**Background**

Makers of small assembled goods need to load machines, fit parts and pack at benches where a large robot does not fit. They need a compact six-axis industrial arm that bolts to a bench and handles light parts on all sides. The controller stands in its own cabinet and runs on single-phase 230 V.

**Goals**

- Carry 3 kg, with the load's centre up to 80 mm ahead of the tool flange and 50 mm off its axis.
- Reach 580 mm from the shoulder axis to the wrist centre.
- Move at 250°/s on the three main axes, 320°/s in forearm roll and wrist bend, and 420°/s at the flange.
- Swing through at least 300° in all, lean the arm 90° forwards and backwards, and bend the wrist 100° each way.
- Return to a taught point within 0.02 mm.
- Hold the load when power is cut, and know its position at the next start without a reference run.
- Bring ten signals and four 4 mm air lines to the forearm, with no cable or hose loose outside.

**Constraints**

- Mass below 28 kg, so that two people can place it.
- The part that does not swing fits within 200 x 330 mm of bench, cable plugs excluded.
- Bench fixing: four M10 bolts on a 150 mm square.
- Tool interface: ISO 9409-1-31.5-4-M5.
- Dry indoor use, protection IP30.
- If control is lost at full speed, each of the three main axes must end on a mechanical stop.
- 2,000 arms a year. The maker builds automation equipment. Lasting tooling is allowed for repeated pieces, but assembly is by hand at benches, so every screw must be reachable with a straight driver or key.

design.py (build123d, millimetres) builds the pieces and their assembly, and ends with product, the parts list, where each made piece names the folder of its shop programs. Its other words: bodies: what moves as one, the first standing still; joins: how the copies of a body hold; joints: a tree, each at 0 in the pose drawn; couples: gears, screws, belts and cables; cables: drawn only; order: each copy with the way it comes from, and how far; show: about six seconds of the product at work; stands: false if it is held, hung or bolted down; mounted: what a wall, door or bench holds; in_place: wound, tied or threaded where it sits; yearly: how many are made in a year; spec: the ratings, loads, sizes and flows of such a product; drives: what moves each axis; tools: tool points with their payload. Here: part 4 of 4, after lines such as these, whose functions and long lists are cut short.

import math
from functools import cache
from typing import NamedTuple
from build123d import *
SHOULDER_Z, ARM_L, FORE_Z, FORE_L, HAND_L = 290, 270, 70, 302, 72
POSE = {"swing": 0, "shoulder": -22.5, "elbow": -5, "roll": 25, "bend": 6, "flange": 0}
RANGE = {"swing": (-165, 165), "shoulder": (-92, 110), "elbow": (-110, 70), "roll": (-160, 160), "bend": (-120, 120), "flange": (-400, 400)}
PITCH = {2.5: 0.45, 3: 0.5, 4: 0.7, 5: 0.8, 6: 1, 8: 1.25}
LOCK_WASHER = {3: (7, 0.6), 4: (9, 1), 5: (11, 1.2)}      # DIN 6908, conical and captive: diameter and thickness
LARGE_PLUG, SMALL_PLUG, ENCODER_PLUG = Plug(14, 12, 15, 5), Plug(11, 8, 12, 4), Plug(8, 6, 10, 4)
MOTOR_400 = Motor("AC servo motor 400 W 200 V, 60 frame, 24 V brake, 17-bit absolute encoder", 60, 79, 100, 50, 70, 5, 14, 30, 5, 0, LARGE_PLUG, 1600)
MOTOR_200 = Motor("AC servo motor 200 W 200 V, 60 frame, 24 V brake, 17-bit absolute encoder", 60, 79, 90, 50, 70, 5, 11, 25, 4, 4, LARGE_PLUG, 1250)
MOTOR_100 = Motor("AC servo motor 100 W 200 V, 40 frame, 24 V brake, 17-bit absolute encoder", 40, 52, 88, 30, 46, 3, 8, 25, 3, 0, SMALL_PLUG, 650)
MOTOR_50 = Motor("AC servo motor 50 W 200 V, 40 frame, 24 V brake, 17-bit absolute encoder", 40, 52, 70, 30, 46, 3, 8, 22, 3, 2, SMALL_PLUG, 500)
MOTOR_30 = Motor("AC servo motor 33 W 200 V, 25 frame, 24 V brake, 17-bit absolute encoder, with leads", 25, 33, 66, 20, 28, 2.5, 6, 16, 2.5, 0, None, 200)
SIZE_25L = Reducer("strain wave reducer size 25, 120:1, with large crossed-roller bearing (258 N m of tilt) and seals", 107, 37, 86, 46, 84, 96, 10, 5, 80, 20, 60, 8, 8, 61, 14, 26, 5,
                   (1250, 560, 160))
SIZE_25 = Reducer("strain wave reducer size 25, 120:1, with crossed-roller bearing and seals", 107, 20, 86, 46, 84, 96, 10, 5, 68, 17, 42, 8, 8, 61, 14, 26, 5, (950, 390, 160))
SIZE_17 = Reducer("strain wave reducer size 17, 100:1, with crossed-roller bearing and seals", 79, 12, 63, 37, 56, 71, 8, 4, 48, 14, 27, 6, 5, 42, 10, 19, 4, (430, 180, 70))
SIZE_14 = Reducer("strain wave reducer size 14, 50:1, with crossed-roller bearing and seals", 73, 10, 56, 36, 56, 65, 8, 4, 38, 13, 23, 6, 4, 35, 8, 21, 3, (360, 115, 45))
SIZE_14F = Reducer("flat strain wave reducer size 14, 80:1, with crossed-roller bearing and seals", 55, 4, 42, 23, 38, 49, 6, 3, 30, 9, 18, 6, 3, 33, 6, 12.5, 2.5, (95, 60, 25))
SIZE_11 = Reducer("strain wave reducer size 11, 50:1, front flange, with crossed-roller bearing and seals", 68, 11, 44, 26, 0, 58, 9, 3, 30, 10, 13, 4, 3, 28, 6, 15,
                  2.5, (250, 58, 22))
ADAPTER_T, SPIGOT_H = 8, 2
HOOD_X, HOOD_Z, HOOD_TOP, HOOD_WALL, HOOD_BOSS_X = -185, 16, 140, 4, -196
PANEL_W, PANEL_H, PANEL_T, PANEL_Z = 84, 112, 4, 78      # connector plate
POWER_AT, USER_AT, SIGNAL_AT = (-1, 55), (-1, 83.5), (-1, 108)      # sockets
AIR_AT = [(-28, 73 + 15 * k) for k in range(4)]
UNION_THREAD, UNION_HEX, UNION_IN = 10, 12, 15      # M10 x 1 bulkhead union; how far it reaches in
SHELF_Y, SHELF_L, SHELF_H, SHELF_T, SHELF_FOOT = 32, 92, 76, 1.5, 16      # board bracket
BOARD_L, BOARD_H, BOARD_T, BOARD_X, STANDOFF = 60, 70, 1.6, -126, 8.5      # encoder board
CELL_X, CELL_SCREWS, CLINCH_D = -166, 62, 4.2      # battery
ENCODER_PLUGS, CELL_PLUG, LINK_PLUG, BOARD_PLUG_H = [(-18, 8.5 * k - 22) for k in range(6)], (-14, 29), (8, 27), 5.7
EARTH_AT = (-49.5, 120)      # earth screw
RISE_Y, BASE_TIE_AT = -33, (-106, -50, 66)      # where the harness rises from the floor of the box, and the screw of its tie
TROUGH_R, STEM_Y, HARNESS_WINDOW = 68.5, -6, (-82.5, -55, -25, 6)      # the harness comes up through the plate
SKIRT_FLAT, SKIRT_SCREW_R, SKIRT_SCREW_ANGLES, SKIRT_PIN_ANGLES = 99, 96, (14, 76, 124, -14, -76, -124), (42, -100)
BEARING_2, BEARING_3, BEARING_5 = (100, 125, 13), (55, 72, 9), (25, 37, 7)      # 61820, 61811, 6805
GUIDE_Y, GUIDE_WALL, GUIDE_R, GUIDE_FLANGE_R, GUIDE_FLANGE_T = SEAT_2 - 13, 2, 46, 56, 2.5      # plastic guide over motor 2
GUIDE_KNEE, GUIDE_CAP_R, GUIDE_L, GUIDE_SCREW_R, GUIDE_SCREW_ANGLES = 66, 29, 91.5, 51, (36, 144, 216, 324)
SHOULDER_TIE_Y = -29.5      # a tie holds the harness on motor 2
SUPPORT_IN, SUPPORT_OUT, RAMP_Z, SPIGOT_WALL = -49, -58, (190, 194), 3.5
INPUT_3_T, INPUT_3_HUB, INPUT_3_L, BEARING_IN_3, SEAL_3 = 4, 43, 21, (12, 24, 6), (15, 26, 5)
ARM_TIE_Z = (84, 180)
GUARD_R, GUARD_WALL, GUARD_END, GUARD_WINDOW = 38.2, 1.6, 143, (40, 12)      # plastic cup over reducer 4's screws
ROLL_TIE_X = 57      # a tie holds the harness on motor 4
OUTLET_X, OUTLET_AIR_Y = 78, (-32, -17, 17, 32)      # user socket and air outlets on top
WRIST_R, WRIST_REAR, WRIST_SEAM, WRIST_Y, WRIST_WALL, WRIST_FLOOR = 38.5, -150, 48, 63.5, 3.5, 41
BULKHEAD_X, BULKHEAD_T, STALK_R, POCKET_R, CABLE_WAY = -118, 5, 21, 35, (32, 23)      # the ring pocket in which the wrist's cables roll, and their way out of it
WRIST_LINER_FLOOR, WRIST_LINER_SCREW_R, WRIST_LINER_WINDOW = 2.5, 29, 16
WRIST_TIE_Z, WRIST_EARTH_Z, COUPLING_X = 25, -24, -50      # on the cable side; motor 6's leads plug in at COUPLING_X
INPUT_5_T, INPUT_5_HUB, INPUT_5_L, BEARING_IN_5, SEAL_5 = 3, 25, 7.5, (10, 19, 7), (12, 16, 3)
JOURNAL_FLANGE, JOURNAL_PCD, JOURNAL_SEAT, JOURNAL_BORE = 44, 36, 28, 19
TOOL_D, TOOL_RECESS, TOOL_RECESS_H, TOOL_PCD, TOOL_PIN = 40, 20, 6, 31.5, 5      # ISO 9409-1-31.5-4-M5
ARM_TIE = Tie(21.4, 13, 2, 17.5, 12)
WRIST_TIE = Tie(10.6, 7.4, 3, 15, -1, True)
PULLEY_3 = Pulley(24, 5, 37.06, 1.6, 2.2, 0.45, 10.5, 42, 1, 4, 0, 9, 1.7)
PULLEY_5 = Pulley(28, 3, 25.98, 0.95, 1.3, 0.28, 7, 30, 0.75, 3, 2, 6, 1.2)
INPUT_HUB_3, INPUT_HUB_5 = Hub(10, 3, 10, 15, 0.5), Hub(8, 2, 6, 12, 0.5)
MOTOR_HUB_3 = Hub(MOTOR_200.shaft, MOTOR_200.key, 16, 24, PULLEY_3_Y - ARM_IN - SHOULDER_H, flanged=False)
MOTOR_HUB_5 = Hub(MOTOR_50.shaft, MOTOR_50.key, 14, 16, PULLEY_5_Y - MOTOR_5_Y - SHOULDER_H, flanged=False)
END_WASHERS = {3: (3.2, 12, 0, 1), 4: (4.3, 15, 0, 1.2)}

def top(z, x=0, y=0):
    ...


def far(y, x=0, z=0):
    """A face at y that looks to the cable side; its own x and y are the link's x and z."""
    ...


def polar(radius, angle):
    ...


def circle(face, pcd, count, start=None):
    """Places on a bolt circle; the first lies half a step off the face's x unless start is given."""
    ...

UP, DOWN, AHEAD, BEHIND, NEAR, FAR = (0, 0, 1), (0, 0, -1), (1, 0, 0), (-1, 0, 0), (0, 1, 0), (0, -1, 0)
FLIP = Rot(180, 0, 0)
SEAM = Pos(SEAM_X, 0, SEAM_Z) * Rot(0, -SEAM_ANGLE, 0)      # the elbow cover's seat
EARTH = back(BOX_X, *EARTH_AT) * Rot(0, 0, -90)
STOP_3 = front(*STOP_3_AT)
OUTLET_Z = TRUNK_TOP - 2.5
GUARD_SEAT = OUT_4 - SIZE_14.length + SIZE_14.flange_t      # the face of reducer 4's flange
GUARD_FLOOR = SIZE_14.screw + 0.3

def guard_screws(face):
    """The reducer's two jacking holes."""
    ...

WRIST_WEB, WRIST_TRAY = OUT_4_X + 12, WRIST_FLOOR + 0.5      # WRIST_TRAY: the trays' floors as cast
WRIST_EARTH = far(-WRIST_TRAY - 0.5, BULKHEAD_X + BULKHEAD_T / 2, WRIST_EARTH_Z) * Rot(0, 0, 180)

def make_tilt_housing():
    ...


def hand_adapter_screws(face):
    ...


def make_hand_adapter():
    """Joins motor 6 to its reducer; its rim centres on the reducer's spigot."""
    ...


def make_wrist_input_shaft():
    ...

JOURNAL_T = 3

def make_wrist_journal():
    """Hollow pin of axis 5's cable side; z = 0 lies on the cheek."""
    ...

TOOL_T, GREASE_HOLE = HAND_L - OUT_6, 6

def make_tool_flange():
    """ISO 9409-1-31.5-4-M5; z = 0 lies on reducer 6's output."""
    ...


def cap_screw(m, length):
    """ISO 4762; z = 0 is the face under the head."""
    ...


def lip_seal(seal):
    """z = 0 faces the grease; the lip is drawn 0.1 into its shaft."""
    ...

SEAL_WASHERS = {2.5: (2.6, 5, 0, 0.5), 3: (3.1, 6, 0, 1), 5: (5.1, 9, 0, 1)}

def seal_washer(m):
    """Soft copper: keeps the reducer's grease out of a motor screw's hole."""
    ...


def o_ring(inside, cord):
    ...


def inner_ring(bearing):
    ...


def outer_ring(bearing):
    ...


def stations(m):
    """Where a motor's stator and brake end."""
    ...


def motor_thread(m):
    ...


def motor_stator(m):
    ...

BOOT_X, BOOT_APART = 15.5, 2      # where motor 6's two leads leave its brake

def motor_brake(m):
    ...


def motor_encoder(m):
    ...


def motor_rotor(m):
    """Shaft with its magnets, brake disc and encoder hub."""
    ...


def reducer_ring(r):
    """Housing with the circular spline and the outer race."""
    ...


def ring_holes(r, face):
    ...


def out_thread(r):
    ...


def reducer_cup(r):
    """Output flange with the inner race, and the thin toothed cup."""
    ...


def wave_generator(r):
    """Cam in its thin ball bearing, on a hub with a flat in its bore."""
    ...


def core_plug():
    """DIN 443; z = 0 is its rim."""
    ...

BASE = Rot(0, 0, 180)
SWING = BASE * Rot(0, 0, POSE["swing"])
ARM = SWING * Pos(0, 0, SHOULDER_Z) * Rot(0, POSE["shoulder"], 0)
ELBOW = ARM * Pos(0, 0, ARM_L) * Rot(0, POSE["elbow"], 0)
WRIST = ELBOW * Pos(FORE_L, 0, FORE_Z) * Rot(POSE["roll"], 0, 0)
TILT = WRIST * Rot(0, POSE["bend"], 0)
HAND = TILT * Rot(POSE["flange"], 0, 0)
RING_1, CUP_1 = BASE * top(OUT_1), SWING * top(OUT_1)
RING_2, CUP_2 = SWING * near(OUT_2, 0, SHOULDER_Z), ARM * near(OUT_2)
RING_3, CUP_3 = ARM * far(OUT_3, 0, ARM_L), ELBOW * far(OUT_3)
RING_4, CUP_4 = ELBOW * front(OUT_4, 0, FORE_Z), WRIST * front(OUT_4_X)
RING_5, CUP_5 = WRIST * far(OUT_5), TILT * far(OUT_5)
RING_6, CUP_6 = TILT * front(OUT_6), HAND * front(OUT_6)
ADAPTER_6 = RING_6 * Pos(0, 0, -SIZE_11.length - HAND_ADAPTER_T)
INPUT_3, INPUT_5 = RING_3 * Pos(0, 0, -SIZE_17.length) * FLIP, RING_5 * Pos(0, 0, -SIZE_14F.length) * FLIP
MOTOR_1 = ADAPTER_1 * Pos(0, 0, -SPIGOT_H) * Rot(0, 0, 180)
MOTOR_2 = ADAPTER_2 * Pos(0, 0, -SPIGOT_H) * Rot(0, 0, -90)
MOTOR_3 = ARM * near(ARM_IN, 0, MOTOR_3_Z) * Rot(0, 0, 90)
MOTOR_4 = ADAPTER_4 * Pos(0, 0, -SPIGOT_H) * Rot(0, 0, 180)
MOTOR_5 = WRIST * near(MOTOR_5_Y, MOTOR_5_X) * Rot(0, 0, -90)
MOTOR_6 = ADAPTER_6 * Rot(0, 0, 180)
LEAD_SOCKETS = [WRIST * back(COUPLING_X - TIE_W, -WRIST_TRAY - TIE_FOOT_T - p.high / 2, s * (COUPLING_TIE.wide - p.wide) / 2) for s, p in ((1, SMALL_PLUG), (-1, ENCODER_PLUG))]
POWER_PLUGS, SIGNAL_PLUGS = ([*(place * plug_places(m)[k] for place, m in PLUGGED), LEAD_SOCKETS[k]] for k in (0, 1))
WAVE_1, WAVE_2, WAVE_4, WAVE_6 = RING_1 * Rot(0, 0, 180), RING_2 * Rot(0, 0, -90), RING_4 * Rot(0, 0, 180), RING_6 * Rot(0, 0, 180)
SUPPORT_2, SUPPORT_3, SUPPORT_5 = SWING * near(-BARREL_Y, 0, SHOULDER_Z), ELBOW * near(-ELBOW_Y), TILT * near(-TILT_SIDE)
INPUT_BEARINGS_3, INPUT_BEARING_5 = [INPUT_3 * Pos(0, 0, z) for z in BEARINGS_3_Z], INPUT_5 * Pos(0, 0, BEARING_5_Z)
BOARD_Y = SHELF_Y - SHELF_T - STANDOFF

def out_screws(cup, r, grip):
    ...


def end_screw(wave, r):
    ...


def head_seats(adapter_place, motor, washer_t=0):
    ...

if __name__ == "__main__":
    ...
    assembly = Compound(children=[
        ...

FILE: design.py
        INPUT_5 * make_wrist_input_shaft(),  # Wrist input shaft-1
        INPUT_BEARING_5 * outer_ring(BEARING_IN_5),  # Wrist input bearing outer-1
        INPUT_BEARING_5 * inner_ring(BEARING_IN_5),  # Wrist input bearing inner-1
        INPUT_5 * Pos(0, 0, -SEAL_5[2]) * lip_seal(SEAL_5),  # Wrist input seal-1
        RING_5 * wave_generator(SIZE_14F),  # Bend wave generator-1
        end_screw(RING_5, SIZE_14F) * cap_screw(2.5, 6),  # Bend end screw-1
        RING_5 * reducer_ring(SIZE_14F),  # Bend circular spline-1
        CUP_5 * reducer_cup(SIZE_14F),  # Bend flexspline-1
        *[p * cap_screw(3, 12) for p in ring_holes(SIZE_14F, INPUT_5 * Pos(0, 0, INPUT_5_T))],  # Bend reducer screw
        *[p * cap_screw(3, 8) for p in out_screws(CUP_5, SIZE_14F, 3)],  # Bend output screw
        WRIST * far(-WRIST_FLOOR) * make_wrist_journal(),  # Wrist journal-1
        *[WRIST * p * cap_screw(3, 8) for p in circle(far(-WRIST_FLOOR - JOURNAL_T), JOURNAL_PCD, 4)],  # Journal screw

        TILT * make_tilt_housing(),  # Tilt housing-1
        SUPPORT_5 * outer_ring(BEARING_5),  # Wrist bearing outer-1
        SUPPORT_5 * inner_ring(BEARING_5),  # Wrist bearing inner-1
        MOTOR_6 * motor_stator(MOTOR_30),  # Hand stator-1
        MOTOR_6 * motor_rotor(MOTOR_30),  # Hand rotor-1
        MOTOR_6 * motor_brake(MOTOR_30),  # Hand brake-1
        MOTOR_6 * motor_encoder(MOTOR_30),  # Hand encoder-1
        ADAPTER_6 * make_hand_adapter(),  # Hand adapter-1
        MOTOR_6 * Pos(0, 0, 0.4) * o_ring(MOTOR_30.pilot, 1),  # Hand O-ring-1
        *[p * seal_washer(2.5) for p in head_seats(ADAPTER_6, MOTOR_30)],  # Hand seal washer
        *[p * cap_screw(2.5, 6) for p in head_seats(ADAPTER_6, MOTOR_30, 0.5)],  # Hand motor screw
        WAVE_6 * wave_generator(SIZE_11),  # Hand wave generator-1
        end_screw(WAVE_6, SIZE_11) * cap_screw(2.5, 6),  # Hand end screw-1
        RING_6 * reducer_ring(SIZE_11),  # Hand circular spline-1
        CUP_6 * reducer_cup(SIZE_11),  # Hand flexspline-1
        *[p * FLIP * cap_screw(2.5, 10) for p in hand_adapter_screws(ADAPTER_6)],  # Hand adapter screw
        *[p * cap_screw(3, 16) for p in ring_holes(SIZE_11, RING_6 * Pos(0, 0, -SPIGOT_H))],  # Hand reducer screw
        CUP_6 * make_tool_flange(),  # Tool flange-1
        *[p * cap_screw(3, 8) for p in out_screws(CUP_6, SIZE_11, 3)],  # Flange screw
        CUP_6 * Pos(0, 0, TOOL_T - TOOL_RECESS_H - 0.5) * core_plug(),  # Grease plug-1
    ])


# ================================================================ product
def copies(name, *numbers):
    """copies("Pin", 4): Pin-1 to Pin-4; copies("Pin", 3, 4): Pin-3 and Pin-4."""
    first, last = numbers if len(numbers) == 2 else (1, numbers[0])
    return [f"{name}-{k}" for k in range(first, last + 1)]


def spot(place):
    return [round(v, 3) for v in place.position]


def way(place, direction=(0, 0, 1)):
    return [round(v, 6) for v in (place * Pos(*direction)).position - place.position]


def made(folder, material, finish):
    return {"folder": folder, "material": material, "finish": finish}


def casting(folder):
    return made(folder, "aluminium A356", ORANGE)      # heat treated to T6 before machining, which the steps leave out


def thread(male, d, place, z0, z1, pitch=None):
    return {"male": male, "d": d, "pitch": pitch or PITCH[d], "from": spot(place * Pos(0, 0, z0)), "to": spot(place * Pos(0, 0, z1))}


def motor_pieces(name, m):
    parts = {"stator": (0.5, "dark grey paint", [thread(False, m.screw, p, 0, -motor_thread(m)) for p in circle(top(0), m.pcd, 4)]),
             "rotor": (0.22, "steel", [thread(False, m.tip, top(m.shaft_l), 0, -3 * m.tip)]),
             "brake": (0.22, "zinc steel", []), "encoder": (0.06, "black plastic", [])}
    return {f"{name} {part}": {"bought": m.name, "grams": round(share * m.grams), "finish": finish, "threads": threads} for part, (share, finish, threads) in parts.items()}


def reducer_pieces(name, r):
    housing = {SIZE_17: [thread(False, r.screw, p, 0, r.flange_t) for p in ring_holes(r, top(-r.length))],
               SIZE_14: [thread(False, 3, p, 0, r.flange_t) for p in guard_screws(top(-r.length))],
               SIZE_11: [thread(False, 2.5, p, 0, 6) for p in hand_adapter_screws(top(-r.length))]}.get(r, [])
    output = [thread(False, r.out_screw, p, 0, -out_thread(r)) for p in circle(top(0), r.out_pcd, r.out_holes)]
    dark = "blackened steel" if r is SIZE_11 else "steel"
    parts = {"circular spline": (dark, housing), "flexspline": (dark, output), "wave generator": ("steel", [])}
    return {f"{name} {part}": {"bought": r.name, "material": "steel", "grams": grams, "finish": finish, "threads": threads}
            for grams, (part, (finish, threads)) in zip(r.grams, parts.items())}


def bearing_pieces(name, bought, grams):
    return {f"{name} {part}": {"bought": bought, "finish": "steel", "material": "steel", "grams": share * grams} for part, share in (("outer", 0.6), ("inner", 0.4))}


def screws(size, *names, finish="blackened steel", standard="ISO4762"):
    return {name: {"bought": f"{standard} {size}", "finish": finish} for name in names}


def washer_screws(name, m, length, finish="blackened steel"):
    return {name: {"bought": f"socket cap screw with captive washer DIN 6900 M{m}x{length}, 10.9", "material": "steel", "finish": finish, "threads": [thread(True, m, top(0), 0, 1 - length)]}}


def lock_screws(name, m, length):
    return {name: {"bought": f"cap screw with captive conical lock washer DIN 6900-5 M{m}x{length}, 10.9", "material": "steel", "finish": "blackened steel",
                   "threads": [thread(True, m, top(0), 0, LOCK_WASHER[m][1] - length)]}}


def pulley_pieces(name, p, hubs):
    """Pulleys and keys of the motor and of the input shaft, and the washer that clamps either."""
    found = {f"{name} pulley washer": {"bought": "large washer {0} x {1} x {3}".format(*END_WASHERS[p.screw]), "material": "steel", "finish": "zinc steel"}}
    for whose, hub in zip((f"{name} motor", name), hubs):
        kind = "flanged" if hub.flanged else "flangeless"
        found[f"{whose} pulley"] = {"bought": f"{kind} pulley HTD {p.teeth}-{p.pitch}M-{p.belt_w:02}, bored {hub.bore} H7 with keyway", "material": "aluminium", "finish": "aluminium"}
        found[f"{whose} key"] = {"bought": f"parallel key DIN 6885 A {hub.key} x {hub.key} x {hub.key_l}", "material": "steel", "finish": "steel"}
    return found


def seal_piece(seal):
    return {"bought": "radial shaft seal {} x {} x {}".format(*seal), "material": "rubber NBR", "finish": "black rubber"}


def plug(name, grams):
    return {"bought": name, "finish": "black plastic", "material": "PBT-GF30", "grams": grams}


def tie(name, grams):
    return {"bought": name, "finish": "black plastic", "material": "PA6", "grams": grams}


def damper(name, count=1):
    """Rings, sleeves and screws, in the order in which they go on."""
    return [copies(f"{name} {part}", count) for part in ("ring", "sleeve", "screw")]


def pulley_set(name, whose, k):
    """Key, pulley, washer and screw, in the order in which they go on."""
    return [f"{whose} key-1", f"{whose} pulley-1", f"{name} pulley washer-{k}", f"{name} pulley screw-{k}"]


def motor_case(name, k=1):
    return [f"{name} {part}-{k}" for part in ("stator", "brake", "encoder")]


def motor_unit(name, k=1):
    return motor_case(name, k) + [f"{name} rotor-{k}"]


def gear_set(name):
    return [f"{name} circular spline-1", f"{name} flexspline-1"]


def rings(name, k=1):
    return [f"{name} outer-{k}", f"{name} inner-{k}"]


def main_drive(k, gear):
    """What stands still in drive 1 or 2."""
    return [*motor_case("Main", k), f"Large adapter-{k}", f"Large O-ring-{k}", f"{gear} circular spline-1", f"Large plug-{k}", f"Encoder plug-{k}",
            *copies("Main seal washer", 4 * k - 3, 4 * k), *copies("Main motor screw", 4 * k - 3, 4 * k), *copies(f"{gear} reducer screw", 10)]


def hinge(name, on_body, moves, place, direction=(0, 0, 1)):
    joint = {"name": name, "type": "hinge", "on": on_body, "moves": moves, "at": spot(place), "axis": way(place, direction)}
    return joint | {"range": [end - POSE[name] for end in RANGE[name]]} if name in RANGE else joint


def put(names, place=None, direction=(0, 0, 1), travel=40):
    """A step of assembly: the copies come from that direction of the place."""
    names = [names] if isinstance(names, str) else names
    return {"put": names} if place is None else {"put": names, "from": way(place, direction), "travel": travel}


def inline_drive(name, k, gear, place, adapter_name, seal):
    """Motor, adapter and reducer, joined on the bench."""
    return [put(motor_unit(name, k)), put(seal, place), put(adapter_name, place), *(put(copies(f"{name} {part}", 4 * k - 3, 4 * k), place) for part in ("seal washer", "motor screw")),
            put(f"{gear} wave generator-1", place), put(f"{name} end screw-{k}", place), put(gear_set(gear), place, UP, 60)]


def plug_in(axis):
    power = f"Large plug-{axis}" if axis < 4 else f"Small plug-{axis - 3}"
    return [put(name, POWER_PLUGS[axis - 1], UP, 30) for name in (power, f"Encoder plug-{axis}")]


def belt_input(name, gear, place, bearings):
    """Input housing, bearings, seal, shaft, pulley and reducer of a belt-driven axis, joined on the bench."""
    return [put(f"{name} input housing-1"), *(put(rings(f"{name} input bearing", k), place, side) for k, side in enumerate(bearings, 1)), put(f"{name} input seal-1", place, DOWN),
            put(f"{name} input shaft-1", place, DOWN, 60), *(put(part, place, AHEAD if "key" in part else UP) for part in pulley_set(name, name, 2)),
            put(f"{gear} wave generator-1", place, DOWN), put(f"{gear} end screw-1", place, DOWN), put(gear_set(gear), place, DOWN, 60)]


def belt_drive(name, motor, axis, place):
    """The motor goes in with its key, at the slack end of its slots. The belt is laid between the input pulley's flanges,
    and pushed sideways onto the motor's flangeless pulley; then the motor is drawn back and its screws are tightened."""
    motor_key, *wheel = pulley_set(name, f"{name} motor", 1)
    return [{"group": f"motor {axis}", "steps": [put(motor_unit(motor)), put(motor_key, place, AHEAD), *plug_in(axis)]},
            put(f"@motor {axis}", place, DOWN, 160), put(copies(f"{motor} motor screw", 4), place), *(put(part, place) for part in wheel),
            {"put": [f"{name} belt-1"], "in_place": "wound"}]


def under_the_skirt():
    """Each screw comes in sideways and goes up; a straight driver reaches it from below, past the foot or through one of its two holes."""
    return [{"put": [f"Skirt screw-{k}"], "path": [way(SWING, (0, 0, -25)), way(SWING, (*polar(70, angle if abs(angle) < 90 else math.copysign(90, angle)), 0))]}
            for k, angle in enumerate(SKIRT_SCREW_ANGLES, 1)]


def reduction(joint, name, ratio):
    return {"follows": f"{joint} input", "drive": joint, "ratio": -ratio, "between": [f"{name} wave generator-1", f"{name} flexspline-1"], "unit": True}


def drive(joint, name, rated, peak, speed, k=1):
    return {"joint": joint, "by": [f"{name} stator-{k}", f"{name} rotor-{k}"], "rated": rated, "peak": peak, "speed": speed, "brake": True}


def go(seconds, **angles):
    return {"move": {name: angle - POSE[name] for name, angle in angles.items()}, "seconds": seconds}


ORANGE, BROWN, FREE_CUTTING = "#f2601f paint", "#3a2018 rubber", "free-cutting steel 11SMnPb30"

# ---------------------------------------------------------------- harness
LANE = 4.2      # the harness is five lanes wide and three high
FLOOR_Y, FLOOR_Z, FLOOR_X = 12, 28.5, (-150, -67.5)      # the service loop on the floor of the box
TROUGH_Z, TURN_BACK = (BASE_TIE_AT[2], 150), 315      # axis 1's loop: its two legs, and where it begins to turn

LAST_CORNER, LED_IN = (-TROUGH_R, STEM_Y - 21, TROUGH_Z[1]), 6      # before it rises through the swing's tie, the upper leg is led in, clear of the liner's wall
UNDER_MOTOR_2, OVER_THE_GUIDE, HARNESS_Y = MOTOR_400.frame / 2 + 6.5, GUIDE_Y - GUIDE_L - 7, SUPPORT_OUT - ARM_TIE.lift
ON_MOTOR_4 = MOTOR_100.frame / 2 + 2      # from its axis to a 4 mm tube that lies on it
ROLL_LOOP_R, ROLL_TURN_BACK = 30.7, 120      # axis 4's two loops
ROLL_LEGS = (GUARD_SEAT + GUARD_FLOOR + GUARD_WALL + 2.5, FORE_L + BULKHEAD_X - WRIST_LINER_FLOOR - 2)


def pins(body, frame, *points):
    """Corners of a cable's way that lie fast in one body."""
    return [(body, (frame * Pos(*p)).position) for p in points]


def cable(d, finish, *ways):
    """Straight runs between the corners, and the widest bends that fit between them."""
    bodies, at = zip(*[corner for corners in ways for corner in corners])
    runs = [(b - a).normalized() for a, b in zip(at, at[1:])]
    half = [0, *(math.tan(math.radians(a.get_angle(b)) / 2) for a, b in zip(runs, runs[1:])), 0]
    fits = [(b - a).length / max(half[k] + half[k + 1], 1e-9) for k, (a, b) in enumerate(zip(at, at[1:]))]
    through = [(bodies[0], at[0], runs[0])]
    for k in range(1, len(runs)):
        reach = half[k] * min(fits[k - 1], fits[k], TROUGH_R)
        through += [(bodies[k], at[k] - runs[k - 1] * reach, runs[k - 1]), (bodies[k], at[k] + runs[k] * reach, runs[k])]
    through.append((bodies[-1], at[-1], runs[-1]))
    through = [p for p, q in zip(through, through[1:]) if (q[1] - p[1]).length > 1] + through[-1:]
    return {"d": d, "finish": finish, "through": [[body, [round(v, 2) for v in p], [round(v, 4) for v in run]] for body, p, run in through]}


def hairpin(radius, angles, heights):
    """The two halves of a loop that rolls on a cylinder, as (u, v, height): from the first angle on to the second, back in a half circle, and on to the third."""
    (start, turn_back, end), (first, second) = angles, heights
    bend, onward = (second - first) / 2, math.copysign(1, turn_back - start)

    def leg(a, b, height):
        count = math.ceil(abs(b - a) / 24)
        return [(a + (b - a) * (k + 0.5) / count, height) for k in range(count)]

    arc = [polar(bend / math.cos(math.radians(11.25)), 22.5 * k - 78.75) for k in range(8)]
    arc = [(turn_back + onward * math.degrees(along / radius), first + bend + up) for along, up in arc]
    return [[(*polar(1.008 * radius, a), h) for a, h in half] for half in (leg(start, turn_back, first) + arc[:4], arc[4:] + leg(turn_back, end, second))]


# The middle of the harness: through the pedestal's trough, up the stem, along motor 2 in its guide, up the lower arm, and through the elbow's spigot.
# Slack: loops roll at axes 1 and 4 on 8 diameters, the harness swings over the guide's cap at axis 2, and the cables twist on the axis at axes 3 and 5.
# The service loop lets the connector plate come out 110 with the whole board.
TROUGH = hairpin(TROUGH_R, (228, TURN_BACK, 210), TROUGH_Z)
TO_SHOULDER = [*pins("base", BASE, (FLOOR_X[1] - 52, FLOOR_Y, FLOOR_Z), (FLOOR_X[1], FLOOR_Y, FLOOR_Z), (FLOOR_X[1], RISE_Y, FLOOR_Z), (FLOOR_X[0], RISE_Y, FLOOR_Z),
                     (FLOOR_X[0], RISE_Y, TROUGH_Z[0]), (-66, RISE_Y, TROUGH_Z[0]), *TROUGH[0]),
               *pins("swing", SWING, *TROUGH[1], LAST_CORNER, (-TROUGH_R, STEM_Y, TROUGH_Z[1]), (-TROUGH_R, STEM_Y, 174), (-TROUGH_R, STEM_Y, 187),
                     (-37, STEM_Y, 205.5), (0, STEM_Y, 212), (0, STEM_Y, SHOULDER_Z - UNDER_MOTOR_2), (0, SHOULDER_TIE_Y + 3, SHOULDER_Z - UNDER_MOTOR_2))]
TO_ARM = [*pins("swing", SWING, (0, OVER_THE_GUIDE + 22, SHOULDER_Z - UNDER_MOTOR_2), (0, OVER_THE_GUIDE, SHOULDER_Z - UNDER_MOTOR_2), (0, OVER_THE_GUIDE, SHOULDER_Z)),
          *pins("lower arm", ARM, (0, OVER_THE_GUIDE, 38), (0, HARNESS_Y, 72), (0, HARNESS_Y, ARM_TIE_Z[0] - 3))]
TO_ELBOW = [*pins("lower arm", ARM, (0, HARNESS_Y, ARM_L - 26), (0, HARNESS_Y, ARM_L)), *pins("elbow housing", ELBOW, (0, -16, 0), (-3, -15.5, 48))]


def lane(column, row, *ways):
    """One cable's corners beside the harness's middle, mitred at each bend."""
    corners = [corner for corners in ways for corner in corners]
    at = [p for _, p in corners]
    runs = [(b - a).normalized() for a, b in zip(at, at[1:])]
    found = [at[0] + Vector(way(BASE, (0, column * LANE, row * LANE)))]
    for k in range(1, len(at)):
        mitre = runs[k - 1] + runs[min(k, len(runs) - 1)]
        found.append(found[-1] + runs[k - 1] * ((at[k] - found[-1]).dot(mitre) / runs[k - 1].dot(mitre)))
    last = at.index((SWING * Pos(*LAST_CORNER)).position)
    found[last] += Vector(way(SWING, (LED_IN, 0, 0)))
    return [(body, p) for (body, _), p in zip(corners, found)]


def from_panel(y, z, depth, lead=14):
    x = HOOD_X - PANEL_T + depth
    return pins("base", BASE, (x, y, z), (x + lead, y, z))


def from_power(pole):
    y, z = polar(9, 45 * pole)
    return from_panel(POWER_AT[0] + y, POWER_AT[1] + z, 12)


def from_board(at, out):
    return pins("base", BASE * far(BOARD_Y - BOARD_T, BOARD_X, PANEL_Z), (*at, BOARD_PLUG_H), (*at, out))


def from_encoder_plug(axis):
    return from_board(ENCODER_PLUGS[axis - 1], 12 + 3.2 * axis)


def gathered(column, row, *ways):
    """A lane, from where it comes down to the floor of the box."""
    return pins("base", BASE, (-144 + 4 * row, FLOOR_Y + column * LANE, FLOOR_Z + row * LANE)) + lane(column, row, *ways)[1:]


def into_plug(body, axis, signal, lead, side=None):
    """The last two corners before a motor's plug. The cable enters its back, or its side from so far toward the motor."""
    place, p = (SIGNAL_PLUGS[axis - 1], ENCODER_PLUG) if signal else (POWER_PLUGS[axis - 1], LARGE_PLUG if axis < 4 else SMALL_PLUG)
    if side is None:
        return pins(body, place, (0, 0, p.long + lead), (0, 0, p.long))
    return pins(body, place, (p.high / 2 + lead, 0, 0.7 * p.long - side), (p.high / 2, 0, 0.7 * p.long))


def behind_the_board(under_it, y):
    """Motor 1's service loop: under the bracket, and up and down behind it."""
    return pins("base", BASE, under_it, (-120, y, 27), (-120, y, 112), (-84, y, 112), (-84, y, 26))


def to_outlet(y):
    """Along the top or a side of motor 4, under its tie, and up."""
    beside, z = (math.copysign(ON_MOTOR_4, y), FORE_Z + 13.5) if abs(y) > ON_MOTOR_4 else (0.82 * y, FORE_Z + ON_MOTOR_4)
    return pins("elbow housing", ELBOW, (-22, beside, z), (ROLL_TIE_X + 2, beside, z), (ROLL_TIE_X + 6, beside, z), (OUTLET_X, y, z), (OUTLET_X, y, OUTLET_Z - (UNION_IN if y else 7)))


def to_wrist(y, inset, tied):
    """Over drive 4, in a loop that rolls between the guard and the wrist's liner, and through the wrist's tie."""
    s, legs, turned_to, over = math.copysign(1, y), (ROLL_LEGS[0] + inset, ROLL_LEGS[1] - inset), -POSE["roll"], FORE_Z + 40.2
    halves = hairpin(ROLL_LOOP_R, (s * 45, s * ROLL_TURN_BACK + turned_to / 2, s * 36 + turned_to), legs)
    first, second = ([(x, v, FORE_Z + u) for u, v, x in half] for half in halves)
    x, z, out = BULKHEAD_X + BULKHEAD_T / 2 + WRIST_TIE.reach + tied[0], WRIST_TIE_Z + tied[1], s * max(5.3 - inset, 0)
    return [*pins("elbow housing", ELBOW, (-22, y, FORE_Z + ON_MOTOR_4), (ROLL_TIE_X + 11, y, FORE_Z + ON_MOTOR_4), (81, y, over), (legs[0] - 11, y, over),
                  (legs[0], y, over), *first),
            *pins("wrist", ELBOW, *second), *pins("wrist", WRIST, (legs[1] - FORE_L, out, ROLL_LOOP_R), (x, out, z + 2), (x, -20, z), (x, -WRIST_TRAY - 0.5, z),
                                                      (x, -WRIST_TRAY - 15, z))]


def hand_lead(signal):
    """From its socket through the hollow journal to motor 6."""
    p, z = (ENCODER_PLUG, -BOOT_APART) if signal else (SMALL_PLUG, BOOT_APART)
    return [*pins("wrist", LEAD_SOCKETS[signal], (0, 0, -p.long), (0, 0, -p.long - 8)), *pins("wrist", WRIST, (-20, -55, z), (0, -55, z)),
            *pins("tilt", TILT, (0, -BOOT_X, z)), *pins("tilt", MOTOR_6, (BOOT_X, -z, stations(MOTOR_30)[1] + 8))]


def into_lug(body, place, lead):
    return pins(body, place, (0, -10 - lead, 1.8), (0, -10, 1.8))


WHOLE = (TO_SHOULDER, TO_ARM, TO_ELBOW)
POWER, SIGNAL, AIR, GREEN = "black rubber", "grey plastic", "blue plastic", "green plastic"
CABLES = [
    cable(4.5, POWER, from_power(7), behind_the_board((-150, 27, 33), 37), into_plug("base", 1, 0, 26, 0)),
    cable(3, SIGNAL, from_encoder_plug(1), behind_the_board((-138, 6, 38), 42), into_plug("base", 1, 1, 26, 0)),
    cable(4.5, POWER, from_power(5), gathered(-2, -1, TO_SHOULDER), into_plug("swing", 2, 0, 10.8, 7)),
    cable(3, SIGNAL, from_encoder_plug(2), gathered(1, -1, TO_SHOULDER), into_plug("swing", 2, 1, 17.5, -2)),
    cable(4, POWER, from_power(6), gathered(0, -1, TO_SHOULDER, TO_ARM), into_plug("lower arm", 3, 0, 31)),
    cable(3, SIGNAL, from_encoder_plug(3), gathered(-1, -1, TO_SHOULDER, TO_ARM), into_plug("lower arm", 3, 1, 36)),
    cable(4, POWER, from_power(1), gathered(0, 1, *WHOLE), into_plug("elbow housing", 4, 0, 20)),
    cable(3, SIGNAL, from_encoder_plug(4), gathered(2, -1, *WHOLE), into_plug("elbow housing", 4, 1, 20)),
    cable(3.5, POWER, from_power(3), gathered(-1, 1, *WHOLE), to_wrist(-9, 0, (-0.3, 1.8)), into_plug("wrist", 5, 0, 24)),
    cable(3, SIGNAL, from_encoder_plug(5), gathered(-2, 1, *WHOLE), to_wrist(-5.7, 3.4, (-0.3, -1.6)), into_plug("wrist", 5, 1, 26)),
    cable(3.5, POWER, from_power(0), gathered(1, 1, *WHOLE), to_wrist(9, 0, (3.2, 1.5)), into_plug("wrist", 6, 0, 11)),
    cable(3, SIGNAL, from_encoder_plug(6), gathered(2, 1, *WHOLE), to_wrist(5.7, 3.4, (3.1, -1.8)), into_plug("wrist", 6, 1, 14)),
    cable(3.5, POWER, hand_lead(0)), cable(3, SIGNAL, hand_lead(1)),
    cable(4, SIGNAL, from_panel(*USER_AT, 7, 30), gathered(2, 0, *WHOLE), to_outlet(0)),
    *[cable(4, AIR, from_panel(*inlet, UNION_IN, 16 + 4.5 * k), gathered(k - 2, 0, *WHOLE), to_outlet(y)) for k, (inlet, y) in enumerate(zip(AIR_AT, OUTLET_AIR_Y))],
    cable(5, SIGNAL, from_panel(*SIGNAL_AT, 12)[:1], from_board(LINK_PLUG, BOARD_Y - BOARD_T - SIGNAL_AT[0])[::-1]),
    *[cable(1.5, finish, pins("base", BASE, (CELL_X, SHELF_Y - SHELF_T - 17, PANEL_Z + z), (CELL_X, 4, PANEL_Z + z)), from_board((CELL_PLUG[0] + x, CELL_PLUG[1]), 17)[::-1])
      for finish, x, z in (("red plastic", -1, 22), ("black plastic", 1, -22))],
    cable(2, GREEN, from_power(4), pins("base", BASE, (-150, -14, 78), (-85, -14, 78), (-85, -14, EARTH_AT[1])), into_lug("base", BASE * EARTH, 24)),
    cable(2, GREEN, from_power(2), gathered(-1.5, 0.5, *WHOLE), to_wrist(-3.1, 6.1, (-3.6, 0)), into_lug("wrist", WRIST * WRIST_EARTH, 12)),
]


product = {
    "name": "Six-axis industrial arm, 3 kg, 580 mm",
    "yearly": 2000,
    "pieces": {
        "Base": casting("base"), "Rear hood": casting("rear_hood"), "Swing plate": casting("swing_plate"), "Swing housing": casting("swing_housing"),
        "Lower arm": casting("lower_arm"), "Support plate": casting("support_plate"), "Elbow housing": casting("elbow_housing"),
        "Wrist body": casting("wrist_body"), "Tilt housing": casting("tilt_housing"),
        "Belt cover": made("belt_cover", "ABS", ORANGE), "Cable cover": made("cable_cover", "ABS", ORANGE),
        "Elbow cover": made("elbow_cover", "ABS", ORANGE), "Wrist cover": made("wrist_cover", "ABS", ORANGE),
        "Connector plate": made("connector_plate", "aluminium 5052-H32", "aluminium"),
        "Board bracket": made("board_bracket", "galvanised steel DX51D", "zinc steel"),
        "Encoder board": made("encoder_board", "FR4", "green plastic"),
        "Large adapter": made("large_adapter", "aluminium 6061-T6", "aluminium"), "Small adapter": made("small_adapter", "aluminium 6061-T6", "aluminium"),
        "Hand adapter": made("hand_adapter", "aluminium 6061-T6", "aluminium"), "Wrist journal": made("wrist_journal", "aluminium 7075-T6", "aluminium"),
        "Elbow input housing": made("elbow_input_housing", "aluminium 6061-T6", "aluminium"), "Wrist input housing": made("wrist_input_housing", "aluminium 6061-T6", "aluminium"),
        "Elbow input shaft": made("elbow_input_shaft", "alloy steel 42CrMo4", "steel"), "Wrist input shaft": made("wrist_input_shaft", "alloy steel 42CrMo4", "steel"),
        "Tool flange": made("tool_flange", "alloy steel 42CrMo4", "blackened steel"), "Clamp ring": made("clamp_ring", "structural steel S355", "zinc steel"),
        "Trough liner": made("trough_liner", "PA6", "black plastic"), "Shoulder guide": made("shoulder_guide", "PA6", "black plastic"),
        "Roll guard": made("roll_guard", "PA6", "black plastic"), "Wrist liner": made("wrist_liner", "PA6", "black plastic"),
        "Swing stop": made("swing_stop", "alloy steel 42CrMo4", "zinc steel"), "Painted stop": made("painted_stop", FREE_CUTTING, ORANGE), "Pointer": made("pointer", FREE_CUTTING, ORANGE),
        "Swing damper ring": made("swing_damper_ring", "TPU", BROWN), "Swing damper sleeve": made("swing_damper_sleeve", FREE_CUTTING, "blackened steel"),
        "Damper ring": made("damper_ring", "TPU", BROWN), "Damper sleeve": made("damper_sleeve", "alloy steel 42CrMo4", "blackened steel"),
        "Elbow damper ring": made("elbow_damper_ring", "TPU", BROWN), "Elbow damper sleeve": made("elbow_damper_sleeve", FREE_CUTTING, "blackened steel"),
        **motor_pieces("Main", MOTOR_400), **motor_pieces("Elbow", MOTOR_200), **motor_pieces("Roll", MOTOR_100), **motor_pieces("Bend", MOTOR_50), **motor_pieces("Hand", MOTOR_30),
        **reducer_pieces("Swing", SIZE_25L), **reducer_pieces("Main", SIZE_25), **reducer_pieces("Elbow", SIZE_17), **reducer_pieces("Roll", SIZE_14),
        **reducer_pieces("Bend", SIZE_14F), **reducer_pieces("Hand", SIZE_11),
        **bearing_pieces("Shoulder bearing", "ball bearing 61820-2RS 100 x 125 x 13", 310), **bearing_pieces("Elbow bearing", "ball bearing 61811-2RS 55 x 72 x 9", 83),
        **bearing_pieces("Wrist bearing", "BEARING 6805", 22), **bearing_pieces("Elbow input bearing", "BEARING 6901", 11),
        **bearing_pieces("Wrist input bearing", "double-row angular contact ball bearing 3800-2RS 10 x 19 x 7", 8),
        "Elbow input seal": seal_piece(SEAL_3), "Wrist input seal": seal_piece(SEAL_5),
        **pulley_pieces("Elbow", PULLEY_3, (MOTOR_HUB_3, INPUT_HUB_3)), **pulley_pieces("Wrist", PULLEY_5, (MOTOR_HUB_5, INPUT_HUB_5)),
        "Elbow belt": {"bought": "toothed belt HTD 420-5M-9", "material": "rubber CR", "finish": "black rubber", "grams": 14},
        "Wrist belt": {"bought": "toothed belt HTD 264-3M-6", "material": "rubber CR", "finish": "black rubber", "grams": 4},
        "Large O-ring": {"bought": "ORING 50x1.5", "material": "rubber NBR"}, "Small O-ring": {"bought": "ORING 30x1.5", "material": "rubber NBR"},
        "Hand O-ring": {"bought": "ORING 20x1", "material": "rubber NBR"},
        "Large plug": plug("latching power plug, 6 poles at 4.2 mm pitch, 300 V 9 A", 4), "Small plug": plug("latching power plug, 6 poles at 3 mm pitch, 250 V 5 A", 2),
        "Encoder plug": plug("latching signal plug, 6 poles at 2 mm pitch, 50 V 1 A", 1),
        "Power lead socket": plug("latching power cable socket, 6 poles at 3 mm pitch, 250 V 5 A", 2),
        "Encoder lead socket": plug("latching signal cable socket, 6 poles at 2 mm pitch, 50 V 1 A", 1),
        "Access plug": {"bought": "blanking plug 32", "finish": "#f2601f plastic", "material": "LDPE", "grams": 2},
        "Power socket": {"bought": "round flange socket, shell 20, 39 poles: 37 of 7.5 A and two earth poles of 13 A, 250 V", "finish": "nickel", "material": "aluminium", "grams": 45},
        "Signal socket": {"bought": "round flange socket, shell 14, 19 poles, 60 V 3 A", "finish": "nickel", "material": "aluminium", "grams": 22},
        "User socket": {"bought": "panel socket M12, 12 poles, 49 V 0.5 A", "finish": "nickel", "material": "brass", "grams": 12, "threads": [thread(True, 12, top(0), 0, -7, 1)]},
        "Air union": {"bought": "bulkhead union M10 x 1, push-in for 4 mm tube to M5 port, 10 bar", "finish": "nickel", "material": "brass", "grams": 9,
                      "threads": [thread(True, UNION_THREAD, top(0), 0, -8, 1)]},
        "Battery": {"bought": "lithium primary battery pack 3.6 V 2.6 Ah with lead, plug and protection", "finish": "blue plastic", "grams": 24},
        "Earth lug": {"bought": "ring cable lug DIN 46234 4-2.5", "finish": "tin", "material": "copper", "grams": 0.8},
        "Earth washer": {"bought": "serrated lock washer DIN 6798 A 4.3", "finish": "zinc steel", "material": "spring steel"},
        "Base tie": tie("cable tie 140 x 4.8 on a long screw mount", 2), "Swing tie": tie("cable tie 140 x 4.8 on a right-angle screw mount", 2),
        "Arm tie": tie("cable tie 140 x 4.8 on a screw mount", 2), "Coupling tie": tie("cable tie 100 x 4.8 on a screw mount", 1),
        "Wrist tie": tie("cable tie 100 x 4.8 on a right-angle screw mount", 1),
        "Shoulder tie": tie("heat-stabilised cable tie 300 x 4.8", 2), "Motor tie": tie("heat-stabilised cable tie 200 x 4.8", 1),
        **{f"{name} seal washer": {"bought": "copper sealing washer {0} x {1} x {3}".format(*SEAL_WASHERS[m]), "material": "copper", "finish": "copper"}
           for name, m in (("Main", 5), ("Roll", 3), ("Hand", 2.5))},
        "Standoff": {"bought": "STANDOFF M3x10"}, "Clinch nut": {"bought": "CLINCH M3"}, "Dowel": {"bought": "ISO2338 4x12"},
        "Grease plug": {"bought": "core plug DIN 443 6", "finish": "blackened steel", "material": "steel"},
        # Every screw in a drive, a stop or a joint between links goes in with medium thread locker.
        **screws("M2.5x6", "Bend end screw", "Hand end screw", "Hand motor screw"), **screws("M2.5x10", "Hand adapter screw"),
        **screws("M3x6", "Socket screw", "Board screw", "Battery screw", "Tie screw"),
        **screws("M3x8", "Plate screw", "Cover screw", "Roll end screw", "Bend output screw", "Journal screw", "Flange screw"),
        **screws("M3x12", "Bend reducer screw"), **screws("M3x14", "Roll motor screw"), **screws("M3x16", "Hand reducer screw", finish="zinc steel"),
        **screws("M4x8", "Earth screw", finish="zinc steel"), **screws("M4x20", "Roll output screw"),
        **screws("M4x25", "Elbow reducer screw", "Roll reducer screw"),
        **screws("M5x14", "Main motor screw"), **screws("M5x16", "Pointer screw", finish=ORANGE), **screws("M5x20", "Elbow output screw"),
        **screws("M5x25", "Support screw"), **screws("M5x40", "Main reducer screw"), **screws("M5x55", "Swing reducer screw"), **screws("M5x60", "Hood screw"),
        **screws("M8x12", "Stop screw", finish=ORANGE, standard="ISO7380"), **screws("M8x16", "Painted screw", finish=ORANGE),
        **screws("M8x20", "Main output screw", "Damper screw"), **screws("M8x25", "Swing output screw", "Swing damper screw", "Elbow damper screw"),
        **screws("M3x8", "Liner screw", standard="ISO10642"), **screws("M3x12", "Guard screw", standard="ISO10642"),
        **screws("M3x8", "Wrist pulley screw", standard="ISO7380"), **screws("M4x10", "Elbow pulley screw", standard="ISO7380"),
        **washer_screws("Bend motor screw", 3, 12), **washer_screws("Guide screw", 4, 10), **washer_screws("Elbow motor screw", 5, 16),
        **washer_screws("Skirt screw", 5, 14, "zinc steel"),
        # These clamp too little metal to stretch: their washers keep the preload.
        **lock_screws("Bracket screw", 3, 6), **lock_screws("Elbow end screw", 4, 10), **lock_screws("Main end screw", 5, 14),
    },
    "bodies": {
        "base": ["Base-1", *main_drive(1, "Swing")],
        "swing": ["Swing plate-1", "Swing housing-1", "Swing flexspline-1", *copies("Swing output screw", 8), "Swing stop-1", "Stop screw-1", *copies("Skirt screw", 6),
                  *copies("Dowel", 2), "Swing tie-1", "Tie screw-2", *main_drive(2, "Main"), "Shoulder tie-1", "Shoulder guide-1", *copies("Guide screw", 4),
                  "Shoulder bearing outer-1"],
        "lower arm": ["Lower arm-1", "Support plate-1", "Main flexspline-1", *copies("Main output screw", 8), "Shoulder bearing inner-1", "Elbow bearing inner-1",
                      *copies("Dowel", 3, 4), *copies("Support screw", 4), *sum(damper("Damper", 2) + damper("Elbow damper"), []),
                      *copies("Arm tie", 2), *copies("Tie screw", 3, 4), "Belt cover-1", "Cable cover-1", *copies("Cover screw", 8), *motor_case("Elbow"),
                      "Large plug-3", "Encoder plug-3", *copies("Elbow motor screw", 4), "Elbow belt-1", "Elbow input housing-1", "Elbow input seal-1",
                      *copies("Elbow input bearing outer", 2), "Elbow circular spline-1", *copies("Elbow reducer screw", 8)],
        "elbow housing": ["Elbow housing-1", "Elbow flexspline-1", "Clamp ring-1", *copies("Elbow output screw", 6), *copies("Dowel", 5, 6), "Elbow bearing outer-1",
                          "Painted stop-1", "Painted screw-1", "Elbow cover-1", *copies("Cover screw", 9, 12), "User socket-2", *copies("Air union", 5, 8),
                          *motor_case("Roll"), "Small plug-1", "Encoder plug-4", "Small adapter-1", "Small O-ring-1", *copies("Roll seal washer", 4),
                          *copies("Roll motor screw", 4), "Roll circular spline-1", *copies("Roll reducer screw", 8), "Motor tie-1", "Roll guard-1", *copies("Guard screw", 2)],
        "wrist": ["Wrist body-1", "Roll flexspline-1", *copies("Roll output screw", 6), "Access plug-1", "Pointer-1", "Pointer screw-1", *copies("Wrist cover", 2),
                  *copies("Cover screw", 13, 18), "Wrist liner-1", *copies("Liner screw", 4, 5), "Wrist tie-1", "Coupling tie-1", *copies("Tie screw", 5, 6),
                  "Earth lug-2", "Earth washer-2", "Earth screw-2", "Power lead socket-1", "Encoder lead socket-1", *copies("Small plug", 2, 3), *copies("Encoder plug", 5, 6),
                  *motor_case("Bend"), *copies("Bend motor screw", 4), "Wrist belt-1", "Wrist input housing-1", "Wrist input seal-1", "Wrist input bearing outer-1",
                  "Bend circular spline-1", *copies("Bend reducer screw", 6), "Wrist journal-1", *copies("Journal screw", 4), "Wrist bearing inner-1"],
        "tilt": ["Tilt housing-1", "Bend flexspline-1", *copies("Bend output screw", 6), "Wrist bearing outer-1", *motor_case("Hand"),
                 "Hand adapter-1", "Hand O-ring-1", *copies("Hand seal washer", 4),
                 *copies("Hand motor screw", 4), "Hand circular spline-1", *copies("Hand adapter screw", 4), *copies("Hand reducer screw", 9)],
        "tool flange": ["Tool flange-1", "Hand flexspline-1", *copies("Flange screw", 4), "Grease plug-1"],
        "rotor 1": ["Main rotor-1", "Swing wave generator-1", "Main end screw-1"],
        "rotor 2": ["Main rotor-2", "Main wave generator-1", "Main end screw-2"],
        "rotor 3": ["Elbow rotor-1", *pulley_set("Elbow", "Elbow motor", 1)],
        "input 3": ["Elbow input shaft-1", *pulley_set("Elbow", "Elbow", 2), "Elbow wave generator-1", "Elbow end screw-1", *copies("Elbow input bearing inner", 2)],
        "rotor 4": ["Roll rotor-1", "Roll wave generator-1", "Roll end screw-1"],
        "rotor 5": ["Bend rotor-1", *pulley_set("Wrist", "Wrist motor", 1)],
        "input 5": ["Wrist input shaft-1", *pulley_set("Wrist", "Wrist", 2), "Bend wave generator-1", "Bend end screw-1", "Wrist input bearing inner-1"],
        "rotor 6": ["Hand rotor-1", "Hand wave generator-1", "Hand end screw-1"],
    },
    "joins": [
        *[[f"Standoff-{k}", "Board bracket-1", "press"] for k in range(1, 5)], *[[f"Clinch nut-{k}", "Board bracket-1", "press"] for k in (1, 2)],
        *[[f"Dowel-{2 * k + n}", name, "press"] for k, name in enumerate(("Swing plate-1", "Lower arm-1")) for n in (1, 2)],
        # Reducer 3's dowels sit in retaining compound: a press would load its crossed rollers.
        *[[name, "Elbow flexspline-1", "glue"] for name in copies("Dowel", 5, 6)],
        # Thin bearings bear no press: they sit in retaining compound. The three support bearings float on their spigots, on anti-fretting paste.
        ["Shoulder bearing outer-1", "Swing housing-1", "glue"], ["Elbow bearing outer-1", "Elbow housing-1", "glue"], ["Wrist bearing outer-1", "Tilt housing-1", "glue"],
        *[[f"{name} input bearing {part}-{k}", f"{name} input {seat}-1", "glue"] for name, k in (("Elbow", 1), ("Elbow", 2), ("Wrist", 1))
          for part, seat in (("outer", "housing"), ("inner", "shaft"))],
        *[[f"{name} input seal-1", f"{name} input housing-1", "press"] for name in ("Elbow", "Wrist")],
        # Each plug is pushed home and held by a latch of its own
        *[[name, socket, "press"] for names, last in (([*copies("Large plug", 3), *copies("Small plug", 3)], "Power"), (copies("Encoder plug", 6), "Encoder"))
          for name, socket in zip(names, (*copies("Main brake", 2), "Elbow brake-1", "Roll brake-1", "Bend brake-1", f"{last} lead socket-1"))],
        ["Access plug-1", "Wrist body-1", "snap"], ["Grease plug-1", "Tool flange-1", "press"],
        ["Shoulder tie-1", "Main stator-2", "tie"], ["Motor tie-1", "Roll stator-1", "tie"], *[["Coupling tie-1", f"{name} lead socket-1", "tie"] for name in ("Power", "Encoder")],
    ],
    "joints": [
        hinge("swing", "base", "swing", CUP_1), hinge("shoulder", "swing", "lower arm", ARM, NEAR), hinge("elbow", "lower arm", "elbow housing", ELBOW, NEAR),
        hinge("roll", "elbow housing", "wrist", CUP_4), hinge("bend", "wrist", "tilt", TILT, NEAR), hinge("flange", "tilt", "tool flange", CUP_6),
        hinge("swing input", "base", "rotor 1", MOTOR_1), hinge("shoulder input", "swing", "rotor 2", MOTOR_2),
        hinge("elbow input", "lower arm", "input 3", INPUT_3), hinge("elbow motor", "lower arm", "rotor 3", MOTOR_3), hinge("roll input", "elbow housing", "rotor 4", MOTOR_4),
        hinge("bend input", "wrist", "input 5", INPUT_5), hinge("bend motor", "wrist", "rotor 5", MOTOR_5), hinge("flange input", "tilt", "rotor 6", MOTOR_6),
    ],
    "couples": [
        reduction("swing", "Swing", 120), reduction("shoulder", "Main", 120), reduction("elbow", "Elbow", 100),
        reduction("roll", "Roll", 50), reduction("bend", "Bend", 80), reduction("flange", "Hand", 50),
        {"follows": "elbow motor", "drive": "elbow input", "between": ["Elbow motor pulley-1", "Elbow pulley-1"], "belt": "Elbow belt-1"},
        {"follows": "bend motor", "drive": "bend input", "between": ["Wrist motor pulley-1", "Wrist pulley-1"], "belt": "Wrist belt-1"},
    ],
    # Each torque is the reducer's rating; 70 % of the motor's torque times the ratio is more.
    # The shoulder's backward stop ends it at -99 at most: past -100 a folded elbow would meet the rear box.
    "drives": [drive("swing", "Main", 87, 217, 250), drive("shoulder", "Main", 87, 217, 250, 2), drive("elbow", "Elbow", 31, 70, 250),
               drive("roll", "Roll", 7, 23, 320), drive("bend", "Bend", 5.4, 16, 320), drive("flange", "Hand", 3.5, 8.3, 420)],
    "tools": [{"on": "Tool flange-1", "at": spot(HAND * Pos(HAND_L, 0, 0)), "payload_kg": 3}],
    # Supply, all from the controller's cabinet, which is left out:
    #   motor rail: 230 V mains, rectified, 3 kVA; one servo amplifier an axis. The stop button on the cabinet drops the contactor of this rail and of the brake rail.
    #   brake rail: 24 V 2 A, one switched output; the brakes hold when it is off.
    #   logic rail: 24 V 0.5 A through the signal socket to J1 of the encoder board, which makes 5 V 1 A for the encoders; the 3.6 V battery on J8 keeps their turn counts.
    # Each encoder talks to its own amplifier, point to point at 2.5 Mbit/s, on an RS-485 pair of its own that the board biases and passes from J2...J7 to J1.
    # Each motor has a black cable from the power socket (U, V, W, earth and the brake's pair), and a grey, screened one from the board (5 V, 0 V, the pair, battery):
    #   axis 1: amplifier 1, 2.6 A, 8.0 A peak, 0.5 mm2; brake 0.30 A; encoder on J2      axis 4: amplifier 4, 0.9 A, 2.9 A peak, 0.34 mm2; brake 0.25 A; encoder on J5
    #   axis 2: amplifier 2, 2.6 A, 8.0 A peak, 0.5 mm2; brake 0.30 A; encoder on J3      axis 5: amplifier 5, 0.6 A, 1.8 A peak, 0.25 mm2; brake 0.25 A; encoder on J6
    #   axis 3: amplifier 3, 1.6 A, 4.9 A peak, 0.34 mm2; brake 0.30 A; encoder on J4     axis 6: amplifier 6, 0.4 A, 1.2 A peak, 0.25 mm2; brake 0.15 A; encoder on J7
    # As in such arms, a cable is fine-stranded 600 V ETFE single cores (1.3, 1.15 and 1.0 across) in a 0.25 sleeve; the moving loops are sleeved together and greased.
    # Each of the 36 motor wires has its own pole in the power socket. Its two earth poles take a 1.5 mm2 green wire each: one to the base's earth screw, and one through
    # the harness to the wrist's (0.03 ohm). Each link is bonded by the earth core of the motor that is screwed to it, too.
    # The user's ten signals (49 V 0.5 A) and four air lines (5 bar) run from the connector plate to the top of the elbow.
    "cables": CABLES,
    # The harness is threaded as each joint closes, and tied and plugged in before the covers go on; the steps put the mounts and plugs alone
    "order": [
        put("Base-1"), *(put(names, BASE) for names in damper("Swing damper")), put("Base tie-1", BASE, BEHIND, 60), put("Tie screw-1", BASE, BEHIND, 60),
        put("Trough liner-1", BASE, UP, 120), put(copies("Liner screw", 3), BASE, UP, 120),
        {"group": "drive 1", "steps": [*inline_drive("Main", 1, "Swing", RING_1, "Large adapter-1", "Large O-ring-1"), *plug_in(1)]},
        put("@drive 1", BASE, UP, 170), put(copies("Swing reducer screw", 10), BASE, UP, 70),
        {"group": "swing", "steps": [put("Swing plate-1"), put(copies("Dowel", 2), SWING), put("Swing stop-1", SWING, DOWN), put("Stop screw-1", SWING),
                                     put("Swing tie-1", SWING), put("Tie screw-2", SWING)]},
        put("@swing", SWING), put(copies("Swing output screw", 8), SWING),
        put("Swing housing-1", SWING), *under_the_skirt(),
        {"group": "drive 2", "steps": [*inline_drive("Main", 2, "Main", RING_2, "Large adapter-2", "Large O-ring-2"), *plug_in(2)]},
        put("@drive 2", SWING, NEAR, 170), put(copies("Main reducer screw", 10), SWING, NEAR, 70),
        {"put": ["Shoulder tie-1"], "in_place": "tied"}, put("Shoulder guide-1", SWING, FAR, 110), put(copies("Guide screw", 4), SWING, FAR, 110),
        put(rings("Shoulder bearing"), SWING, FAR, 60),
        {"group": "lower arm", "steps": [put("Lower arm-1"), put(copies("Dowel", 3, 4), ARM, FAR)]},
        put("@lower arm", ARM, NEAR, 130), put(copies("Main output screw", 8), ARM, NEAR),
        {"group": "gear 3", "steps": [*belt_input("Elbow", "Elbow", INPUT_3, (DOWN, UP)), put(copies("Dowel", 5, 6), CUP_3)]},
        put("@gear 3", ARM, FAR, 60), put(copies("Elbow reducer screw", 8), ARM, NEAR, 60),      # left finger-tight until the support plate is on
        {"group": "elbow", "steps": [put("Elbow housing-1"), put(rings("Elbow bearing"), ELBOW, FAR),
                                     put("Painted stop-1", ELBOW * STOP_3), put("Painted screw-1", ELBOW * STOP_3), put(["User socket-2", *copies("Air union", 5, 8)], ELBOW)]},
        put("@elbow", ARM, FAR, 100), put("Clamp ring-1", ARM, FAR, 70), put(copies("Elbow output screw", 6), ARM, FAR, 70),

        # Axis 2's cores have wide feet, so their rings are stretched over the caps.
        {"group": "support", "steps": [put("Support plate-1"), put(copies("Damper sleeve", 2), ARM, NEAR), put(copies("Damper screw", 2), ARM, FAR), put(copies("Damper ring", 2), ARM, NEAR),
                                       *(put(names, ARM, FAR if "screw" in names[0] else NEAR) for names in damper("Elbow damper"))]},
        put("@support", ARM, FAR, 80), put(copies("Support screw", 4), ARM, FAR),      # the shoulder's bearing places it along the arm, and it then places reducer 3
        *belt_drive("Elbow", "Elbow", 3, MOTOR_3),
        # The wrist's cables lie in the neck's relief while drive 4 goes in under them.
        {"group": "drive 4", "steps": [*inline_drive("Roll", 1, "Roll", RING_4, "Small adapter-1", "Small O-ring-1"), *plug_in(4)]},
        put("@drive 4", ELBOW, AHEAD, 150), put(copies("Roll reducer screw", 8), ELBOW, AHEAD, 60), {"put": ["Motor tie-1"], "in_place": "tied"},
        put("Roll guard-1", ELBOW, AHEAD), put(copies("Guard screw", 2), ELBOW, AHEAD),
        {"group": "wrist", "steps": [put("Wrist body-1"), put("Pointer-1", WRIST, BEHIND), put("Pointer screw-1", WRIST, BEHIND),
                                     put("Wrist liner-1", WRIST, BEHIND, 60), put(copies("Liner screw", 4, 5), WRIST, BEHIND, 60)]},
        put("@wrist", WRIST, AHEAD), put(copies("Roll output screw", 6), WRIST, AHEAD, 220), put("Access plug-1", WRIST, AHEAD, 110),
        {"group": "tilt", "steps": [put("Tilt housing-1"), put(rings("Wrist bearing"), TILT, FAR)]},
        put("@tilt", WRIST, AHEAD, 100),
        {"group": "gear 5", "steps": belt_input("Wrist", "Bend", INPUT_5, (UP,))},
        put("@gear 5", WRIST, NEAR), put(copies("Bend reducer screw", 6), WRIST, NEAR), put(copies("Bend output screw", 6), WRIST, FAR, 90),
        put("Wrist journal-1", WRIST, FAR), put(copies("Journal screw", 4), WRIST, FAR),
        *belt_drive("Wrist", "Bend", 5, MOTOR_5),
        {"group": "drive 6", "steps": [*inline_drive("Hand", 1, "Hand", RING_6, "Hand adapter-1", "Hand O-ring-1"), put(copies("Hand adapter screw", 4), RING_6, DOWN, 80)]},
        put("@drive 6", TILT, AHEAD, 110), put(copies("Hand reducer screw", 9), TILT, AHEAD), put("Tool flange-1", TILT, AHEAD), put(copies("Flange screw", 4), TILT, AHEAD),
        put("Grease plug-1", TILT, AHEAD),
        {"group": "coupling", "steps": [put("Coupling tie-1"), *(put(f"{name} lead socket-1", WRIST, AHEAD) for name in ("Power", "Encoder")), *plug_in(6)]},
        put("@coupling", WRIST, FAR), put("Wrist tie-1", WRIST, FAR), put(copies("Tie screw", 5, 6), WRIST, FAR), *(put(f"Earth {part}-2", WRIST, FAR) for part in ("lug", "washer", "screw")),
        put(copies("Arm tie", 2), ARM, FAR), put(copies("Tie screw", 3, 4), ARM, FAR),
        *(put(f"Earth {part}-1", BASE, BEHIND) for part in ("lug", "washer", "screw")), put("Rear hood-1", BASE, BEHIND), put(copies("Hood screw", 4), BASE, BEHIND, 80),
        {"group": "bracket", "steps": [put("Board bracket-1"), put([*copies("Standoff", 4), *copies("Clinch nut", 2)], BASE, NEAR)]},
        {"group": "panel", "steps": [put("Connector plate-1"), put("@bracket", BASE, AHEAD), {"put": copies("Bracket screw", 2), "path": [way(BASE, (7, 0, 0)), way(BASE, (0, -90, 0))]},
                                     put(["Encoder board-1", "Battery-1"], BASE, FAR, 90), put([*copies("Board screw", 4), *copies("Battery screw", 2)], BASE, FAR, 90),
                                     put(["Power socket-1", "Signal socket-1", "User socket-1", *copies("Air union", 4)], BASE, BEHIND), put(copies("Socket screw", 8), BASE, BEHIND)]},
        put("@panel", BASE, BEHIND, 110), put(copies("Plate screw", 4), BASE, BEHIND),
        put("Belt cover-1", ARM, NEAR), put(copies("Cover screw", 4), ARM, NEAR), put("Cable cover-1", ARM, FAR, 60), put(copies("Cover screw", 5, 8), ARM, FAR, 60),
        put("Elbow cover-1", ELBOW * SEAM, UP, 70), put(copies("Cover screw", 9, 12), ELBOW * SEAM, UP, 80),
        put("Wrist cover-1", WRIST, NEAR), put(copies("Cover screw", 13, 15), WRIST, NEAR), put("Wrist cover-2", WRIST, FAR), put(copies("Cover screw", 16, 18), WRIST, FAR),
    ],
    "show": [
        go(1.4, swing=-85, shoulder=20, elbow=10, roll=0, bend=60, flange=0), go(0.6, shoulder=42, elbow=18, bend=30), go(0.6, shoulder=15, elbow=0, bend=75, flange=90),
        go(1.6, swing=85, shoulder=5, elbow=-25, roll=-90, bend=-45, flange=-200), go(0.9, shoulder=42, elbow=18, roll=0, bend=30, flange=-90), go(1.4, **POSE),
    ],
    "stands": False,
    "mounted": ["Base-1"],
    "spec": {"grams": 25000, "volts": 230, "watts": 250, "ip": 30, "mates": [["Tool flange-1", "PCD 31.5"], ["Base-1", "holes 150"]]},
}
